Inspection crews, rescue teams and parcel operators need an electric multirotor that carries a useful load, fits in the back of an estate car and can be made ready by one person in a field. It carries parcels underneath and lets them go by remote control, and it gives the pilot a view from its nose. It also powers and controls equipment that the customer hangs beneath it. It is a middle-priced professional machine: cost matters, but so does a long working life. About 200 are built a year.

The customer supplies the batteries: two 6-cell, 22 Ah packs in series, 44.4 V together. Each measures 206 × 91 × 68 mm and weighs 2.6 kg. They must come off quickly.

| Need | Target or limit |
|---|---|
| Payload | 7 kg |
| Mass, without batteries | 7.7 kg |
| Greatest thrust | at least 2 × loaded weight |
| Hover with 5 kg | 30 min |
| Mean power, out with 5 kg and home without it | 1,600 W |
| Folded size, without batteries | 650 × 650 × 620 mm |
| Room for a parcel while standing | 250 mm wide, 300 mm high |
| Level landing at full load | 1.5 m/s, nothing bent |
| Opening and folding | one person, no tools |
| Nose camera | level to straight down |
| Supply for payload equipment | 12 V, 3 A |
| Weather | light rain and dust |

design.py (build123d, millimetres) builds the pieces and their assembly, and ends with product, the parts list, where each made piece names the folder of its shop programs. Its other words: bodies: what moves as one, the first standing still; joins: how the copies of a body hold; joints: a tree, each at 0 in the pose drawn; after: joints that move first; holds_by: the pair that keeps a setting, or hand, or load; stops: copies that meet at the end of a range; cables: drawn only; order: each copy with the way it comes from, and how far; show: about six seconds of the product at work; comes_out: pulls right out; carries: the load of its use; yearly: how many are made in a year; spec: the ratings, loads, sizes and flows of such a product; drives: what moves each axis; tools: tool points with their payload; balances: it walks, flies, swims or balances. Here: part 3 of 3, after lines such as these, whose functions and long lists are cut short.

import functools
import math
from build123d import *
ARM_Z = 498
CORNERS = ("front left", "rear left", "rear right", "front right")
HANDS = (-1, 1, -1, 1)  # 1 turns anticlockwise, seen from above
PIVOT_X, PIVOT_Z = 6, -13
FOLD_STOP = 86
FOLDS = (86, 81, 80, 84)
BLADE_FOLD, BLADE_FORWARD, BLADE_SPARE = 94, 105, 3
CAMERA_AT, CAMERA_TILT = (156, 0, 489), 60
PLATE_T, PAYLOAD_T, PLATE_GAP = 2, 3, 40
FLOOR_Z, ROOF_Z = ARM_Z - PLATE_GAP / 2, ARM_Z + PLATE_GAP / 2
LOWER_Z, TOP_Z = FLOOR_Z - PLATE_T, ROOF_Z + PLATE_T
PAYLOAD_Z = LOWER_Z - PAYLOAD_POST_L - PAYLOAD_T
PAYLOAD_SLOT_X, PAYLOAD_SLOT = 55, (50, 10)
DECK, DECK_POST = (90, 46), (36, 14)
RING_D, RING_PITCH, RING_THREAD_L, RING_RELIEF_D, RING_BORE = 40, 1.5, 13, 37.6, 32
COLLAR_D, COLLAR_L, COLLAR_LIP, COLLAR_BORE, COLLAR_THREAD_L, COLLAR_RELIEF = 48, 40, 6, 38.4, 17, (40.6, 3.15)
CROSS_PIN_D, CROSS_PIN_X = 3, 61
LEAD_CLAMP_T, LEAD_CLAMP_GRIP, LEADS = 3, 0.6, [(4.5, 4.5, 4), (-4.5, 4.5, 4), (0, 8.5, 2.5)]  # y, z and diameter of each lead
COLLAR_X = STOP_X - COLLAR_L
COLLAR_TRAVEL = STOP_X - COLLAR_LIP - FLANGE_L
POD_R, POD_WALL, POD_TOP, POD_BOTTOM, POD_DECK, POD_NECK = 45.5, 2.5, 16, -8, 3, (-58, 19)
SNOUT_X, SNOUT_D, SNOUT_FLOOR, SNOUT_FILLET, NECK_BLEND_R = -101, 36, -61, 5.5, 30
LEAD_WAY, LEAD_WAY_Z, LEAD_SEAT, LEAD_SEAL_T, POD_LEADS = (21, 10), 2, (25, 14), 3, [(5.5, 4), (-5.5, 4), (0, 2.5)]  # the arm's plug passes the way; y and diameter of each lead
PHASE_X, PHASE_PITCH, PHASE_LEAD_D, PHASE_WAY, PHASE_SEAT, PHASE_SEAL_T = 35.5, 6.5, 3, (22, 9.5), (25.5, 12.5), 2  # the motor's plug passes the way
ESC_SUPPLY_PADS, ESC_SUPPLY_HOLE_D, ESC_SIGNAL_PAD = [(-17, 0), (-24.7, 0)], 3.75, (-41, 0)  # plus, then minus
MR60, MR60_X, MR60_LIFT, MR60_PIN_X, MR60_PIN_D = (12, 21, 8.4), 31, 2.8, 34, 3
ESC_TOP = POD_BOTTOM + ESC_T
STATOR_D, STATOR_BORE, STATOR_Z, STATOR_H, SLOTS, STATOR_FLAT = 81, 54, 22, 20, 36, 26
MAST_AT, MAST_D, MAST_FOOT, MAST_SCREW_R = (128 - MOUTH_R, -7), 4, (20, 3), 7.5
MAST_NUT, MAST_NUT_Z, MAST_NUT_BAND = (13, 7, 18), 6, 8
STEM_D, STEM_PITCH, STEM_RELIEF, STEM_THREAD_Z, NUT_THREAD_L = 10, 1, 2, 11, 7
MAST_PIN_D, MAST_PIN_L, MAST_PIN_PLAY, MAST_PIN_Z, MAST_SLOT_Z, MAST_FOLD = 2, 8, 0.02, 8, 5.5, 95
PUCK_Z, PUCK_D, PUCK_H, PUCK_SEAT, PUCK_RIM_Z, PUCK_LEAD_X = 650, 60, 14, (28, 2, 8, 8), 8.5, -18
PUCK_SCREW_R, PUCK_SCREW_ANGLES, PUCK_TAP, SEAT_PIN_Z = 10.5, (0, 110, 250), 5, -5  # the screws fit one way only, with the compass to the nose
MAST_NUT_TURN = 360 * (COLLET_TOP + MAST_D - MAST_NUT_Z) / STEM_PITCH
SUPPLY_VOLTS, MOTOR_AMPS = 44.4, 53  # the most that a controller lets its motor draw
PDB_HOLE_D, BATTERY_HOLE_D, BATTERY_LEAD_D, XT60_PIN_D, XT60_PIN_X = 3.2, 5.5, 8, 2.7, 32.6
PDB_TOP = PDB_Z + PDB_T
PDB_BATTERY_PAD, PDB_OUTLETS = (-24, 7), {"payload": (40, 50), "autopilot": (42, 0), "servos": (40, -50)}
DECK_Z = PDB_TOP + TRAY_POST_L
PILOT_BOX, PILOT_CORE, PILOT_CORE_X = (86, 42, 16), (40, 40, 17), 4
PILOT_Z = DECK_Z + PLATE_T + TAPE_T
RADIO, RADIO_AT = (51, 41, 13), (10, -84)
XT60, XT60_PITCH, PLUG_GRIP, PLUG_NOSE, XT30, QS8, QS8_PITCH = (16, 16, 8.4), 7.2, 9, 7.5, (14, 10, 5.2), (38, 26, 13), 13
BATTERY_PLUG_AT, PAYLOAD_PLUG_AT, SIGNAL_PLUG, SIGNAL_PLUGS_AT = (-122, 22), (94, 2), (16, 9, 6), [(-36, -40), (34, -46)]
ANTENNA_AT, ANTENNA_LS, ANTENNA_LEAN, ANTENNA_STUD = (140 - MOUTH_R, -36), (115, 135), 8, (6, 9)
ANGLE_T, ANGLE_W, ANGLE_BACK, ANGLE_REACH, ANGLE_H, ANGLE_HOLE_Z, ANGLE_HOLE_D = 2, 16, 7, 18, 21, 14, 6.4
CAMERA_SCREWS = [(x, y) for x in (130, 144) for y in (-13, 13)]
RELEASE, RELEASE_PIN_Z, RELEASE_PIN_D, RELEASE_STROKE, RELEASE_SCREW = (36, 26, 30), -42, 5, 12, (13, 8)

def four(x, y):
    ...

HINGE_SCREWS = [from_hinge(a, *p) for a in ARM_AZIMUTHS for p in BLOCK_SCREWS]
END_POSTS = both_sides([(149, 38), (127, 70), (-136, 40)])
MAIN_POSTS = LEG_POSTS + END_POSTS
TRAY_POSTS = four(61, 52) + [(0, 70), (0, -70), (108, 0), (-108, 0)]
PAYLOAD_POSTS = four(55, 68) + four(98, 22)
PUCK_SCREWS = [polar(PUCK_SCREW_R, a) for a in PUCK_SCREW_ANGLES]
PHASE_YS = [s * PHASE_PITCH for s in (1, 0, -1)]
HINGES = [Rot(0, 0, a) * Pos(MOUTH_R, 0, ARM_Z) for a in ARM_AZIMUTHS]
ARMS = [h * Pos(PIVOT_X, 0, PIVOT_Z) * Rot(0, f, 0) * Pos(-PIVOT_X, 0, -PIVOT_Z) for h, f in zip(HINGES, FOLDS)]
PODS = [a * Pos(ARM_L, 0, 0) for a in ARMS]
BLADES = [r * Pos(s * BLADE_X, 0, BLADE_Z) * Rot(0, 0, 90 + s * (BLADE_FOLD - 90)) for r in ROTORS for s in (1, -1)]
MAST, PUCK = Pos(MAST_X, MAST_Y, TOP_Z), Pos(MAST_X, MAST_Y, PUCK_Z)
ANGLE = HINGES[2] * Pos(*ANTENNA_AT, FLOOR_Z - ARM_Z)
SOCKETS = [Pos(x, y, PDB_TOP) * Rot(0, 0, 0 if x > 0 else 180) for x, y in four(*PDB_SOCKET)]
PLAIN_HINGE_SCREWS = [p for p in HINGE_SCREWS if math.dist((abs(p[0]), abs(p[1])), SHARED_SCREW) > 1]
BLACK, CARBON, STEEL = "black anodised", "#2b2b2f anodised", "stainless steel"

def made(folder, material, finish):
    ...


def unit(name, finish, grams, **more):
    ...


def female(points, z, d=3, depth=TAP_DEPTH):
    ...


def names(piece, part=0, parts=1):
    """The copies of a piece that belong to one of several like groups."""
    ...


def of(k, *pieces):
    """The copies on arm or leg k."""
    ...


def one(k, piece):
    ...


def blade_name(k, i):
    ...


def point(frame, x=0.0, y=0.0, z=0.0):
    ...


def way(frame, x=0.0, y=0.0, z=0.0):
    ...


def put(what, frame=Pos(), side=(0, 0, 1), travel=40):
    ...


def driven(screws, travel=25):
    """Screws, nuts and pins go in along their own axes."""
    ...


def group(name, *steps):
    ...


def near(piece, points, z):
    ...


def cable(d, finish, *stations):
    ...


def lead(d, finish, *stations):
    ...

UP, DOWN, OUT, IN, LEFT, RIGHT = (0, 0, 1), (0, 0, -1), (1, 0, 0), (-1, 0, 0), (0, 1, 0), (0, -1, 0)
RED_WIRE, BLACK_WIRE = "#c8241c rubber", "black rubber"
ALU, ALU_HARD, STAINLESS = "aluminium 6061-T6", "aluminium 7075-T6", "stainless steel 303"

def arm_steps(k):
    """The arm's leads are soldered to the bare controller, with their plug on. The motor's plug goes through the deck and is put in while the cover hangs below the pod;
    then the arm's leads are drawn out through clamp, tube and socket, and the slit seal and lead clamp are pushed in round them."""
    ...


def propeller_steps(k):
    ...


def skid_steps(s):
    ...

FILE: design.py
def arm_cables(k):
    """Two 12 AWG leads and a signal lead to each pod. In it the three phase leads lie in a loop, which lets the cover down by 40."""
    body, hinge, arm, pod, socket = f"{CORNERS[k]} arm", HINGES[k], ARMS[k], PODS[k], SOCKETS[k]
    turn, tail, height = (1, -1, 1, -1)[k], XT60[0] / 2 + PLUG_GRIP, XT60[2] / 2

    def run(i):
        (y, z, _), hole = LEADS[i], (POD_LEADS[i][0], LEAD_WAY_Z)
        return [("frame", hinge, (-60, y, z - 4), OUT), ("frame", hinge, (-8, y, z), OUT), (body, arm, (6, y, z), OUT), (body, arm, (CROSS_PIN_X, y, z), OUT), (body, pod, (SNOUT_X, y, z), OUT),
                (body, pod, (SNOUT_FLOOR - 4, *hole), OUT), (body, pod, (POD_NECK[0] + POD_WALL, *hole), OUT)]

    leads = [cable(4, colour, ("frame", socket, (tail, s * XT60_PITCH / 2, height), OUT), ("frame", socket, (tail + 20 - turn * s * 4, turn * 20, height + 3), (0.3, turn, 0.15)), *run(s < 0),
                   (body, pod, (pad[0] - 13, s * 2.5, 7 + s * 2), OUT), (body, pod, (*pad, ESC_TOP), DOWN)) for s, colour, pad in zip((1, -1), (RED_WIRE, BLACK_WIRE), ESC_SUPPLY_PADS)]
    x, y = math.copysign(1, socket.position.X), math.copysign(1, socket.position.Y)
    leads.append(cable(2.5, BLACK_WIRE, ("frame", Pos(), (x * 28, y * PILOT_BOX[1] / 2, PILOT_Z + 4), (0, y, 0)), ("frame", Pos(), (x * 46, y * 50, ARM_Z + 8), (x, y, -0.2)), *run(2),
                       (body, pod, (*ESC_SIGNAL_PAD, ESC_TOP), DOWN)))
    plug_x, plug_z = MR60_X - MR60[0] / 2 - PLUG_GRIP, ESC_TOP + MR60_LIFT + MR60[2] / 2
    leads += [cable(PHASE_LEAD_D, BLACK_WIRE, (body, pod, (plug_x, -y, plug_z), IN), (body, pod, (1 - y / 2, 13 - y / 4, 3), LEFT), (body, pod, (12, 24 + y / 2, 5), OUT), (body, pod, (PHASE_X - 7 + y / 4, y / 2 + 9, 6), (0.7, -1, 0.1)),
                    (body, pod, (PHASE_X, y, POD_TOP - PHASE_SEAL_T), UP), (body, pod, (PHASE_X, y, STATOR_Z - 3), UP)) for y in PHASE_YS]
    return leads


def arm_joints(k):
    corner, arm, pod = CORNERS[k], ARMS[k], PODS[k]
    raised = {f"{corner} fold": FOLDS[k]}
    joints = [
        # The pin's friction holds an arm only within some degrees of hanging; in flight the collar holds it
        {"name": f"{corner} fold", "type": "hinge", "on": "frame", "moves": f"{corner} arm", "at": point(arm, PIVOT_X, 0, PIVOT_Z), "axis": way(arm, y=-1), "range": [FOLDS[k] - FOLD_STOP, FOLDS[k]], "holds_by": [one(k, "Pivot pin"), one(k, "Arm socket")]},
        {"name": f"{corner} lock", "type": "turn-slide", "on": f"{corner} arm", "moves": f"{corner} collar", "at": point(arm, COLLAR_X), "axis": way(arm, x=-1), "range": {"slide": [0, COLLAR_TRAVEL], "turn": [0, 360 * RING_THREAD_L / RING_PITCH]},
         "after": raised, "holds_by": [one(k, "Collar seal"), one(k, "Arm socket")]},
        {"name": f"{corner} rotor", "type": "hinge", "on": f"{corner} arm", "moves": f"{corner} bell", "at": point(pod, z=STATOR_Z), "axis": way(pod, z=HANDS[k]),
         "after": {**raised, f"{corner} lock.slide": COLLAR_TRAVEL, **{f"{corner} blade {i + 1}": BLADE_FOLD for i in (0, 1)}}}]
    return joints + [{"name": f"{corner} blade {i + 1}", "type": "hinge", "on": f"{corner} bell", "moves": f"{corner} blade {i + 1}", "at": point(BLADES[2 * k + i]), "axis": way(pod, z=2 * i - 1),
                      "range": [-BLADE_SPARE, BLADE_FOLD + BLADE_FORWARD], "after": raised, "holds_by": [of(k, "Blade washer")[2 * i + 1], blade_name(k, i)]} for i in (0, 1)]


def arm_joins(k):
    pairs = [("Arm socket", "Arm tube", "glue"), ("Stop ring", "Arm socket", "clamp"), ("Pivot pin", "Hinge block", "press"), ("Cross pin", "Stop ring", "press"), ("Pod housing", "Arm tube", "clamp"), ("Stator", "Motor base", "glue"),
             ("Rotor shaft", "Bell cap", "press"), ("Preload washer", "Rotor shaft", "press"), ("Bell cap", "Magnet ring", "glue"), ("Leg socket", "Strut", "clamp"), ("Skid tee", "Strut", "clamp"), ("Skid pin", "Skid tee", "glue"), ("Power plug", "Power socket", "press"),
             ("Heat pad", "Pod cover", "glue"), ("Lead clamp", "Arm socket", "press"), ("Lead seal", "Pod housing", "press"), ("Phase seal", "Pod housing", "press"), ("Phase socket", "Speed controller", "solder"), ("Phase plug", "Phase socket", "press")]
    skid = f"Skid-{k // 2 + 1}"
    return ([[one(k, a), one(k, b), how] for a, b, how in pairs] + [[ring, one(k, "Motor base"), "glue"] for ring in of(k, "Bearing outer ring")]
            + [[pin, one(k, "Hinge block"), "press"] for pin in of(k, "Block dowel")] + [[bush, blade_name(k, i), "glue"] for i, bush in enumerate(of(k, "Blade bush"))]
            + [[one(k, "Skid tee"), skid, "glue"], [one(k, "Foot sleeve"), skid, "press"], [one(k, "End cap"), skid, "press"], [one(k, "Power socket"), "Distribution board-1", "solder"]])


def all_arms(joint, value):
    return {f"{corner} {joint}": value(k) if callable(value) else value for k, corner in enumerate(CORNERS)}


PAYLOAD_TOP, RADIO_Z = PAYLOAD_Z + PAYLOAD_T, FLOOR_Z + RADIO[2] / 2
PLUG_TAIL_X, PLUG_Z, PLUG_INNER_Y, PLUG_OUTER_Y = BATTERY_PLUG_AT[0] + QS8[0] / 2, FLOOR_Z + QS8[2] / 2, BATTERY_PLUG_AT[1] - QS8_PITCH / 2, BATTERY_PLUG_AT[1] + QS8_PITCH / 2
RADIO_BACK, RADIO_FRONT = RADIO_AT[0] - RADIO[0] / 2, RADIO_AT[0] + RADIO[0] / 2

product = {
    "name": "Heavy-lift folding quadcopter",
    "yearly": 200,
    "pieces": {
        "Lower plate": made("lower_plate", ALU_HARD, CARBON),
        "Upper plate": made("upper_plate", ALU_HARD, CARBON),
        "Battery tray": made("battery_tray", ALU_HARD, CARBON),
        "Tray pad": made("tray_pad", "foam", "#232326 rubber"),
        "Tray sheet": made("tray_sheet", "PC", "black plastic"),
        "Rain skirt": made("rain_skirt", "foam", "black rubber"),
        "Payload plate": made("payload_plate", ALU_HARD, CARBON),
        "Autopilot deck": made("autopilot_deck", ALU_HARD, CARBON),
        "Damping pad": made("damping_pad", "foam", "black rubber"),
        "Main post": made("main_post", ALU, BLACK),
        "Payload post": made("payload_post", ALU, BLACK),
        "Tray post": made("tray_post", ALU, BLACK),
        "Board spacer": made("board_spacer", "PA6", "black plastic"),
        "Hinge block": {**made("hinge_block", ALU_HARD, BLACK), "threads": [{"male": True, "d": RING_D, "pitch": RING_PITCH, "from": [0, 0, 0], "to": [-RING_THREAD_L, 0, 0]}]},
        "Arm socket": made("arm_socket", ALU_HARD, BLACK),
        "Lock collar": {**made("lock_collar", ALU, BLACK), "threads": [{"male": False, "d": RING_D, "pitch": RING_PITCH, "from": [0, 0, 0], "to": [COLLAR_THREAD_L, 0, 0]}]},
        "Stop ring": made("stop_ring", ALU, BLACK),
        "Arm tube": made("arm_tube", "stainless steel 304", "blackened steel"),
        "Lead clamp": made("lead_clamp", "silicone", "black rubber"),
        "Pod housing": made("pod_housing", ALU, BLACK),
        "Pod gasket": made("pod_gasket", "silicone", "black rubber"),
        "Lens gasket": made("lens_gasket", "silicone", "black rubber"),
        "Lead seal": made("lead_seal", "silicone", "black rubber"),
        "Phase seal": made("phase_seal", "silicone", "black rubber"),
        "Pod cover": made("pod_cover", ALU, BLACK),
        "Heat pad": unit("soft ceramic-filled silicone pad, 3 W/m K, 28 x 32 x 0.5", "grey rubber", 1.3, material="silicone", flexible=True),
        "Speed controller": made("speed_controller", "FR4", "green plastic"),
        "Lamp lens": made("lamp_lens", "PC", "clear"),
        "Motor base": made("motor_base", ALU_HARD, BLACK),
        "End washer": made("end_washer", STAINLESS, STEEL),
        "Rotor shaft": made("rotor_shaft", "stainless steel 420", STEEL),
        "Bell cap": made("bell_cap", ALU_HARD, BLACK),
        "Propeller hub": made("propeller_hub", ALU_HARD, BLACK),
        "Propeller bar": made("propeller_bar", ALU, BLACK),
        "Blade washer": made("blade_washer", "acetal (POM)", "black plastic"),
        "CCW blade": made("ccw_blade", "PA6-GF30", "#29292c plastic"),
        "CW blade": made("cw_blade", "PA6-GF30", "#29292c plastic"),
        "Leg socket": made("leg_socket", ALU, BLACK),
        "Strut": made("strut", ALU_HARD, CARBON),
        "Skid tee": made("skid_tee", "PA6-GF30", "#232326 plastic"),
        "Skid": made("skid", ALU_HARD, CARBON),
        "Foot sleeve": made("foot_sleeve", "foam", "#26262a rubber"),
        "End cap": made("end_cap", "TPE", "#26262a rubber"),
        "Strut bracket": made("strut_bracket", "PA12", "#2b2b2f plastic"),
        "Mast foot": {**made("mast_foot", ALU, "red anodised"), "threads": [{"male": True, "d": STEM_D, "pitch": STEM_PITCH, "from": [0, 0, STEM_THREAD_Z], "to": [0, 0, MAST_FOOT[1] + STEM_RELIEF]}]},
        "Mast nut": {**made("mast_nut", ALU, "red anodised"), "threads": [{"male": False, "d": STEM_D, "pitch": STEM_PITCH, "from": [0, 0, 0], "to": [0, 0, NUT_THREAD_L]}]},
        "Mast": made("mast", STAINLESS, "blackened steel"),
        "Puck seat": made("puck_seat", ALU, BLACK),
        "Distribution board": made("distribution_board", "FR4", "black plastic"),
        "Antenna bracket": made("antenna_bracket", "aluminium 5052-H32", BLACK),
        "Stator": unit("frameless outer-rotor motor 8120, 100 rpm/V, 48 V 2500 W, 36 slots 42 poles", "copper", 290),
        "Magnet ring": unit("frameless outer-rotor motor 8120, 100 rpm/V, 48 V 2500 W, 36 slots 42 poles", "#1b1b1e paint", 148),
        "Bearing outer ring": {"bought": "BEARING 608"},
        "Bearing inner ring": {"bought": "BEARING 608"},
        "Collar seal": {"bought": "ORING 33x1.5"},
        "Wave washer": {"bought": "DIN137 M8"},
        "Preload washer": unit("split wave washer 8 x 12, clings to its shaft, 1.2 high when free, 40 N at 0.6", "blackened steel", 0.1, material="spring steel", flexible=True),
        "Blade bush": unit("wrapped plain bush ISO 3547 8 x 10 x 8, PTFE-lined", "zinc steel", 1.6),
        "Block dowel": {"bought": "ISO2338 3x6"},
        "Mast pin": {"bought": "ISO2338 2x8"},
        "Pivot pin": unit("slotted spring pin ISO 8752 4 x 22", "blackened steel", 1.3, material="spring steel", flexible=True),
        "Cross pin": {"bought": "ISO2338 3x36"},
        "Skid pin": {"bought": "ISO2338 2x24", "finish": "blackened steel"},
        # Screws without a lock nut have a dry locking patch on their thread
        "Ring screw": {"bought": "ISO4762 M3x10", "finish": STEEL},
        "Board screw": {"bought": "ISO4762 M2.5x5", "finish": STEEL},
        "Cover screw": {"bought": "ISO4762 M3x10", "finish": "blackened steel"},
        "Lens screw": {"bought": "ISO4762 M3x12", "finish": "blackened steel"},
        "Clamp screw": {"bought": "ISO4762 M3x14", "finish": STEEL},
        "Twist screw": {"bought": "ISO4026 M3x5", "finish": "blackened steel"},
        "Motor screw": {"bought": "ISO7380 M4x10", "finish": STEEL},
        "Shaft screw": {"bought": "ISO7380 M4x8", "finish": STEEL},
        "Hub screw": {"bought": "ISO4762 M3x10", "finish": STEEL},
        "Bar screw": {"bought": "ISO4762 M4x12", "finish": STEEL},
        "Blade bolt": {"bought": "ISO10642 M4x12", "finish": "blackened steel"},
        "Leg screw": {"bought": "ISO4762 M3x12", "finish": "blackened steel"},
        "Pinch screw": {"bought": "ISO4762 M3x10", "finish": STEEL},
        "Tee screw": {"bought": "ISO7380 M3x16", "finish": STEEL},
        "Tee bolt": {"bought": "ISO7380 M3x30", "finish": STEEL},
        "Tee nut": {"bought": "ISO10511 M3", "finish": STEEL},
        "Block screw": {"bought": "ISO4762 M3x8", "finish": "blackened steel"},
        "Post screw": {"bought": "ISO7380 M3x8", "finish": "blackened steel"},
        "Tray screw": {"bought": "ISO7380 M3x8", "finish": STEEL},
        "Stack screw": {"bought": "ISO7380 M3x14", "finish": "blackened steel"},
        "Mast screw": {"bought": "ISO4762 M2.5x8", "finish": STEEL},
        "Mast screw nut": {"bought": "ISO4032 M2.5", "finish": STEEL},
        "Puck screw": {"bought": "ISO7380 M2.5x6", "finish": STEEL},
        "Antenna nut": {"bought": "ISO4035 M6x0.75", "finish": "brass"},
        "Power socket": unit("XT60PW-F board socket, 60 A", "black plastic", 6),
        "Power plug": unit("XT60-M cable plug, 60 A", "black plastic", 4),
        "Phase socket": unit("MR60 three-pole board socket, 60 A", "#f0c020 plastic", 6),
        "Phase plug": unit("MR60 three-pole cable plug, 60 A", "#f0c020 plastic", 4),
        "Battery plug": unit("QS8-S anti-spark battery plug, 8 mm contacts, 150 A, 300 A for seconds", "black plastic", 28),
        "Payload plug": unit("XT30-F payload plug, 12 V", "#f0c020 plastic", 2),
        "Signal plug": unit("latching 3-pole servo socket", "black plastic", 2),
        "Autopilot": unit("autopilot with carrier board, three IMUs, barometer, 5 V 2.5 W", "#a9acb2 paint", 91),
        "Radio": unit("2.4 GHz control and video receiver, 5 V 1 W", "#3a3e4a plastic", 28),
        "Satellite puck": unit("GNSS receiver with compass, buzzer and safety button, 5 V 0.5 W", "#15151a plastic", 35, threads=female(PUCK_SCREWS, PUCK_TAP, 2.5, PUCK_TAP)),
        "Aft antenna": unit("2.4 GHz rod antenna, straight, bulkhead stud", "#232326 plastic", 11, threads=[{"male": True, "d": ANTENNA_STUD[0], "pitch": 0.75, "from": [0, 0, ANTENNA_STUD[1]], "to": [0, 0, 0]}]),
        "Lower antenna": unit("2.4 GHz rod antenna, knuckled, bulkhead stud", "#232326 plastic", 11, threads=[{"male": True, "d": ANTENNA_STUD[0], "pitch": 0.75, "from": [0, 0, ANTENNA_STUD[1]], "to": [0, 0, 0]}]),
        "Camera mount": unit("single-axis gimbal camera with tilt motor, 5 V 2 W", "#1f1f23 plastic", 32, threads=female([(x - CAMERA_AT[0], y) for x, y in CAMERA_SCREWS], ROOF_Z - CAMERA_AT[2])),
        "Camera head": unit("single-axis gimbal camera with tilt motor, 5 V 2 W", "#1f1f23 plastic", 24),
        "Release case": unit("servo cargo release, aluminium case, holds 1.7 kN, 5 V 3 W", "#1b1b1e paint", 90, threads=female(four(*RELEASE_SCREW), 0)),
        "Release pin": unit("servo cargo release, aluminium case, holds 1.7 kN, 5 V 3 W", STEEL, 3),
    },
    "bodies": {
        "frame": ["Lower plate-1"],
        **{f"{c} arm": of(k, "Arm socket", "Stop ring", "Arm tube", "Lead clamp", "Lead seal", "Phase seal", "Cross pin", "Ring screw", "Pod housing", "Pod gasket", "Lens gasket", "Pod cover", "Heat pad", "Speed controller", "Lamp lens", "Board screw", "Cover screw",
                          "Phase socket", "Phase plug", "Lens screw", "Clamp screw", "Twist screw", "Motor screw", "Motor base", "Stator", "Bearing outer ring") for k, c in enumerate(CORNERS)},
        **{f"{c} collar": of(k, "Lock collar", "Collar seal") for k, c in enumerate(CORNERS)},
        **{f"{c} bell": of(k, "Bell cap", "Magnet ring", "Rotor shaft", "Bearing inner ring", "Preload washer", "End washer", "Shaft screw", "Propeller hub", "Propeller bar", "Hub screw", "Bar screw", "Blade bolt",
                           "Blade washer", "Wave washer") for k, c in enumerate(CORNERS)},
        **{f"{c} blade {i + 1}": [blade_name(k, i), of(k, "Blade bush")[i]] for k, c in enumerate(CORNERS) for i in (0, 1)},
        "mast": ["Mast-1", "Puck seat-1", "Mast pin-2", "Satellite puck-1", *names("Puck screw")],
        "mast nut": ["Mast nut-1"],
        "camera": ["Camera head-1"],
        "release pin": ["Release pin-1"],
    },
    "joins": [
        *[join for k in range(4) for join in arm_joins(k)],
        ["Tray pad-1", "Battery tray-1", "glue"], ["Tray sheet-1", "Tray pad-1", "glue"], ["Rain skirt-1", "Battery tray-1", "glue"], ["Damping pad-1", "Autopilot deck-1", "glue"], ["Autopilot-1", "Damping pad-1", "glue"], ["Radio-1", "Lower plate-1", "glue"],
        *[[plug, "Lower plate-1", "glue"] for plug in names("Battery plug")], ["Payload plug-1", "Payload plate-1", "glue"], *[[plug, "Payload plate-1", "glue"] for plug in names("Signal plug")],
        ["Strut bracket-1", "Strut-2", "glue"], ["Strut bracket-2", "Strut-3", "glue"], ["Mast-1", "Puck seat-1", "glue"], ["Mast pin-1", "Mast foot-1", "press"], ["Mast pin-2", "Puck seat-1", "press"],
    ],
    "joints": [
        *[joint for k in range(4) for joint in arm_joints(k)],
        {"name": "mast fold", "type": "hinge", "on": "frame", "moves": "mast", "at": point(MAST, z=MAST_PIN_Z), "axis": [1, 0, 0], "range": [0, MAST_FOLD], "after": {"mast lock": MAST_NUT_TURN},
         "holds_by": ["Mast-1", "Mast foot-1"]},
        {"name": "mast lock", "type": "screw", "on": "frame", "moves": "mast nut", "at": point(MAST, z=MAST_NUT_Z), "axis": [0, 0, 1], "pitch": STEM_PITCH, "range": [0, MAST_NUT_TURN], "comes_out": True},
        {"name": "camera tilt", "type": "hinge", "on": "frame", "moves": "camera", "at": list(CAMERA_AT), "axis": [0, 1, 0], "range": [-CAMERA_TILT, 90 - CAMERA_TILT]},
        {"name": "cargo release", "type": "slide", "on": "frame", "moves": "release pin", "at": [0, 0, PAYLOAD_Z + RELEASE_PIN_Z], "axis": [-1, 0, 0], "range": [0, RELEASE_STROKE]},
    ],
    "stops": [*[{"joint": f"{c} fold", "at": at, "between": [one(k, "Arm socket"), one(k, "Hinge block")]} for k, c in enumerate(CORNERS) for at in (FOLDS[k] - FOLD_STOP, FOLDS[k])],
              *[{"joint": "mast fold", "at": at, "between": ["Mast-1", "Mast foot-1"]} for at in (0, MAST_FOLD)]],
    "drives": [
        *[{"joint": f"{c} rotor", "by": of(k, "Stator", "Magnet ring"), "rated": 2.4, "peak": 5, "speed": 4095 * 6} for k, c in enumerate(CORNERS)],
        {"joint": "camera tilt", "by": ["Camera mount-1", "Camera head-1"], "rated": 0.03, "peak": 0.06, "speed": 60},
        {"joint": "cargo release", "by": ["Release case-1", "Release pin-1"], "rated": 40, "peak": 100, "speed": 30},
    ],
    "tools": [{"on": "Release case-1", "at": [4, 0, PAYLOAD_Z + RELEASE_PIN_Z], "payload_kg": 7}],
    "balances": True,
    # Rails: 44.4 V (39 to 50.4) from two 6-cell packs in series, which the buyer straps on the tray: 52 A in loaded hover, 211 A for seconds.
    #   Two battery plugs, joined in series by a link > 6 AWG pair > distribution board > four XT60 > 12 AWG pairs > speed controllers > MR60 > three phase leads > each stator.
    #   Each speed controller holds its motor to 53 A by a shunt, trips at 81 A, and throttles back when its bridge is hot. It makes its own 12 V and 3.3 V and lights its lamp;
    #   the signal lead brings its throttle from the autopilot and takes current, voltage and temperature back.
    #   5 V 3 A from the board > autopilot > satellite puck and radio; radio > camera and both antennas: 1.2 A in all.
    #   A second 5 V 3 A from the board > the autopilot's servo rail, which shares only its return with the first > cargo release and two signal plugs.
    #   12 V 3 A from the board > payload plug. The puck's safety button inhibits the four throttles; pulling either battery plug isolates all.
    #   Each regulator has its own current limit and a 2 A fuse, and the autopilot watches the packs' voltage; the motors' rail has no fuse, as on any aircraft that hangs on it.
    #   The leads to and from the autopilot and the radio have several cores, supply and return among them, and are drawn as one
    "cables": [
        *[c for k in range(4) for c in arm_cables(k)],
        lead(BATTERY_LEAD_D, RED_WIRE, ((PLUG_TAIL_X, PLUG_OUTER_Y, PLUG_Z), OUT), ((PLUG_TAIL_X + PLUG_OUTER_Y, 0, PLUG_Z + 15), RIGHT), ((PLUG_TAIL_X, -PLUG_OUTER_Y, PLUG_Z), IN)),
        *[lead(BATTERY_LEAD_D, colour, ((PLUG_TAIL_X, s * PLUG_INNER_Y, PLUG_Z), OUT), ((-76, s * 11, PLUG_Z + 3), (1, -s * 0.2, 0.3)), ((-44, s * PDB_BATTERY_PAD[1], PDB_TOP + 12), OUT),
               ((PDB_BATTERY_PAD[0], s * PDB_BATTERY_PAD[1], PDB_TOP), (0.6, 0, -1))) for s, colour in ((1, RED_WIRE), (-1, BLACK_WIRE))],
        lead(3, RED_WIRE, ((*PDB_OUTLETS["autopilot"], PDB_TOP), (0.5, 0, 1)), ((58, 0, DECK_Z), UP), ((PILOT_BOX[0] / 2, 0, PILOT_Z + 9), IN)),
        lead(3, RED_WIRE, ((*PDB_OUTLETS["servos"], PDB_TOP), UP), ((24, -45, DECK_Z - 2), (-1, 0.4, 0.5)), ((12, -PILOT_BOX[1] / 2, PILOT_Z + 4), LEFT)),
        *[lead(2, colour, ((PDB_OUTLETS["payload"][0] + s * 2.5, PDB_OUTLETS["payload"][1], PDB_TOP), UP), ((52, 50 + s * 1.5, PDB_TOP + 10), (1, 0, -0.4)), ((72, 47 + s * 1.5, FLOOR_Z + 3), OUT), ((95, 44 + s * 1.5, FLOOR_Z + 7), OUT),
               ((112, 44 + s * 1.5, LOWER_Z), DOWN), ((70, 30 + s * 2, PAYLOAD_TOP + 9), (-1, -0.8, -0.1)), ((PAYLOAD_PLUG_AT[0] - XT30[0] / 2, PAYLOAD_PLUG_AT[1] + s * 2.5, PAYLOAD_TOP + XT30[2] / 2), OUT))
          for s, colour in ((1, RED_WIRE), (-1, BLACK_WIRE))],
        cable(4.5, BLACK_WIRE, ("mast", PUCK, (PUCK_LEAD_X, 0, -7), DOWN), ("mast", PUCK, (PUCK_LEAD_X, -3, -60), (0.15, 0.1, -1)), ("frame", MAST, (5, 14, 18), (0.5, 0.8, -0.7)), ("frame", Pos(), (108, -46, TOP_Z), (0.1, 0.7, -1)),
              ("frame", Pos(), (84, -14, DECK_Z - 2), (-1, 0.3, 0.1)), ("frame", Pos(), (PILOT_BOX[0] / 2, -11, PILOT_Z + 5), IN)),
        lead(2.5, RED_WIRE, ((RADIO_BACK, RADIO_AT[1] + 12, RADIO_Z), IN), ((-34, -62, ARM_Z), (0.1, 0.4, 1)), ((-12, -44, PILOT_Z + 2), (0.4, 1, 0.1)), ((-8, -PILOT_BOX[1] / 2, PILOT_Z + 4), LEFT)),
        lead(2.5, BLACK_WIRE, ((RADIO_FRONT, RADIO_AT[1] + 14, RADIO_Z), OUT), ((70, -60, FLOOR_Z + 4), (1, 0.6, 0)), ((100, -24, FLOOR_Z + 14), (0.4, 0.8, 0.6)), ((CAMERA_AT[0] - 34, -6, ROOF_Z - 7), OUT)),
        cable(1.5, BLACK_WIRE, ("frame", Pos(), (RADIO_BACK, RADIO_AT[1] - 2, RADIO_Z), IN), ("frame", Pos(), (-70, -56, RADIO_Z + 4), (-1, 0.2, 0.1)), ("frame", ANGLE, (-10, 0, ANGLE_HOLE_Z + 6), OUT),
              ("frame", ANGLE, (ANGLE_REACH - ANTENNA_STUD[1], 0, ANGLE_HOLE_Z), OUT)),
        cable(1.5, BLACK_WIRE, ("frame", Pos(), (RADIO_BACK, RADIO_AT[1] + 5, RADIO_Z), IN), ("frame", Pos(), (-70, -52, RADIO_Z), (-1, 0.2, 0)), ("frame", ANGLE, (-8, -3, ANGLE_HOLE_Z), OUT),
              ("frame", ANGLE, (0, 0, ANTENNA_STUD[1] - PLATE_T), DOWN)),
        *[lead(2, BLACK_WIRE, ((-PILOT_BOX[0] / 2, -8 - 3 * i, PILOT_Z + 4), IN), ((-88, -32 - 3 * i, DECK_Z + 3), (-1, -0.5, -0.3)), ((-112, -40 - 3 * i, LOWER_Z), DOWN), ((-84, -40 - 5 * i, PAYLOAD_TOP + 12), (1, 0, -0.1)), *rest)
          for i, rest in enumerate([
              [((SIGNAL_PLUGS_AT[0][0] - SIGNAL_PLUG[0] / 2, SIGNAL_PLUGS_AT[0][1], PAYLOAD_TOP + 3), OUT)],
              [((-36, -52, PAYLOAD_TOP + 4), OUT), ((SIGNAL_PLUGS_AT[1][0] - SIGNAL_PLUG[0] / 2, SIGNAL_PLUGS_AT[1][1], PAYLOAD_TOP + 3), OUT)]])],
        lead(2, BLACK_WIRE, ((-PILOT_BOX[0] / 2, 8, PILOT_Z + 4), IN), ((-88, 32, DECK_Z + 3), (-1, 0.5, -0.3)), ((-112, 40, LOWER_Z), DOWN), ((-80, 20, PAYLOAD_TOP + 14), (1, -0.6, 0)),
             ((-PAYLOAD_SLOT_X, 6, PAYLOAD_TOP), DOWN), ((-RELEASE[0] / 2, 0, PAYLOAD_Z - 16), OUT)),
    ],
    "order": [
        {"put": ["Lower plate-1"]},
        *[step for k, c in enumerate(CORNERS) for step in (group(f"{c} block", {"put": of(k, "Hinge block")}, put(of(k, "Block dowel"), side=DOWN, travel=10)), put(f"@{c} block"))],
        *driven(near("Block screw", PLAIN_HINGE_SCREWS, LOWER_Z)),
        group("distribution", {"put": ["Distribution board-1"]}, put(names("Power socket"))),
        put(names("Board spacer")), put("@distribution", travel=50), put(names("Tray post")[len(TRAY_POSTS):]), *driven(names("Stack screw")),
        put("Autopilot deck-1"), *driven(near("Post screw", four(*DECK_POST), DECK_Z + PLATE_T)), put("Damping pad-1"), put("Autopilot-1"),
        put(names("Payload post"), side=DOWN), *driven(near("Post screw", PAYLOAD_POSTS, FLOOR_Z), 45),
        put(["Radio-1", *names("Battery plug")], travel=50),
        group("aft antenna", {"put": ["Antenna bracket-1"]}, put("Aft antenna-1", ANGLE, OUT), *driven(["Antenna nut-2"], 12)),
        put("@aft antenna"), put("Lower antenna-1", side=DOWN), *driven(["Antenna nut-1"], 6),
        # Each post is gripped in the open for its first screw, which then keeps it from turning under the second
        group("top", {"put": ["Upper plate-1"]}, put(names("Tray post")[:len(TRAY_POSTS)]), *driven(near("Post screw", TRAY_POSTS, ROOF_Z)), put(names("Main post"), side=DOWN), *driven(near("Post screw", MAIN_POSTS, TOP_Z)),
              put("Mast foot-1"), *driven(names("Mast screw")), *driven(names("Mast screw nut")), put(["Camera mount-1", "Camera head-1"], side=DOWN), *driven(near("Post screw", CAMERA_SCREWS, TOP_Z))),
        put("@top", travel=70), *driven(near("Block screw", HINGE_SCREWS, TOP_Z) + near("Post screw", END_POSTS, LOWER_Z)),
        put(names("Leg socket"), side=DOWN), *driven(names("Leg screw")),
        group("payload", {"put": ["Payload plate-1"]}, put(["Release case-1", "Release pin-1"], side=DOWN), *driven(near("Post screw", four(*RELEASE_SCREW), PAYLOAD_TOP)), put(["Payload plug-1", *names("Signal plug")])),
        put("@payload", side=DOWN), *driven(near("Post screw", PAYLOAD_POSTS, PAYLOAD_Z)),
        *skid_steps(0), *skid_steps(1),
        # Each arm's plug goes in through its hinge block, and is put in its socket through the hatch
        *[step for k, c in enumerate(CORNERS) for step in (*arm_steps(k), put(f"@{c} arm", ARMS[k], OUT, 25), *driven(of(k, "Pivot pin"), 35), put(of(k, "Power plug"), SOCKETS[k], OUT, 10))],
        put("Mast-1"), *driven(["Mast pin-1"], 12), put("Mast nut-1", travel=130),
        group("puck", {"put": ["Satellite puck-1"]}, put("Puck seat-1", side=DOWN), *driven(names("Puck screw"))), put("@puck"), *driven(["Mast pin-2"], 12),
        group("tray", {"put": ["Battery tray-1"]}, put("Rain skirt-1", side=DOWN)), put("@tray"), *driven(names("Tray screw")), put("Tray pad-1"), put("Tray sheet-1"),
        *[step for k in range(4) for step in propeller_steps(k)],
    ],
    "show": [
        {"move": all_arms("fold", lambda k: FOLDS[k]), "seconds": 1.4},
        {"move": {**all_arms("lock.slide", COLLAR_TRAVEL), **all_arms("lock.turn", 1080)}, "seconds": 0.8},
        {"move": {**all_arms("blade 1", BLADE_FOLD), **all_arms("blade 2", BLADE_FOLD), "camera tilt": -CAMERA_TILT}, "seconds": 1},
        {"move": {**all_arms("rotor", 1440), "camera tilt": 90 - CAMERA_TILT}, "seconds": 2, "steady": True},
        {"move": {**all_arms("rotor", 2160), "cargo release": RELEASE_STROKE}, "seconds": 1, "steady": True},
    ],
    "carries": [{"on": ["Release case-1"], "newtons": 69}, {"on": ["Tray pad-1"], "newtons": 51}],
    "spec": {"grams": 7700, "volts": SUPPLY_VOLTS, "watts": 1600},
}
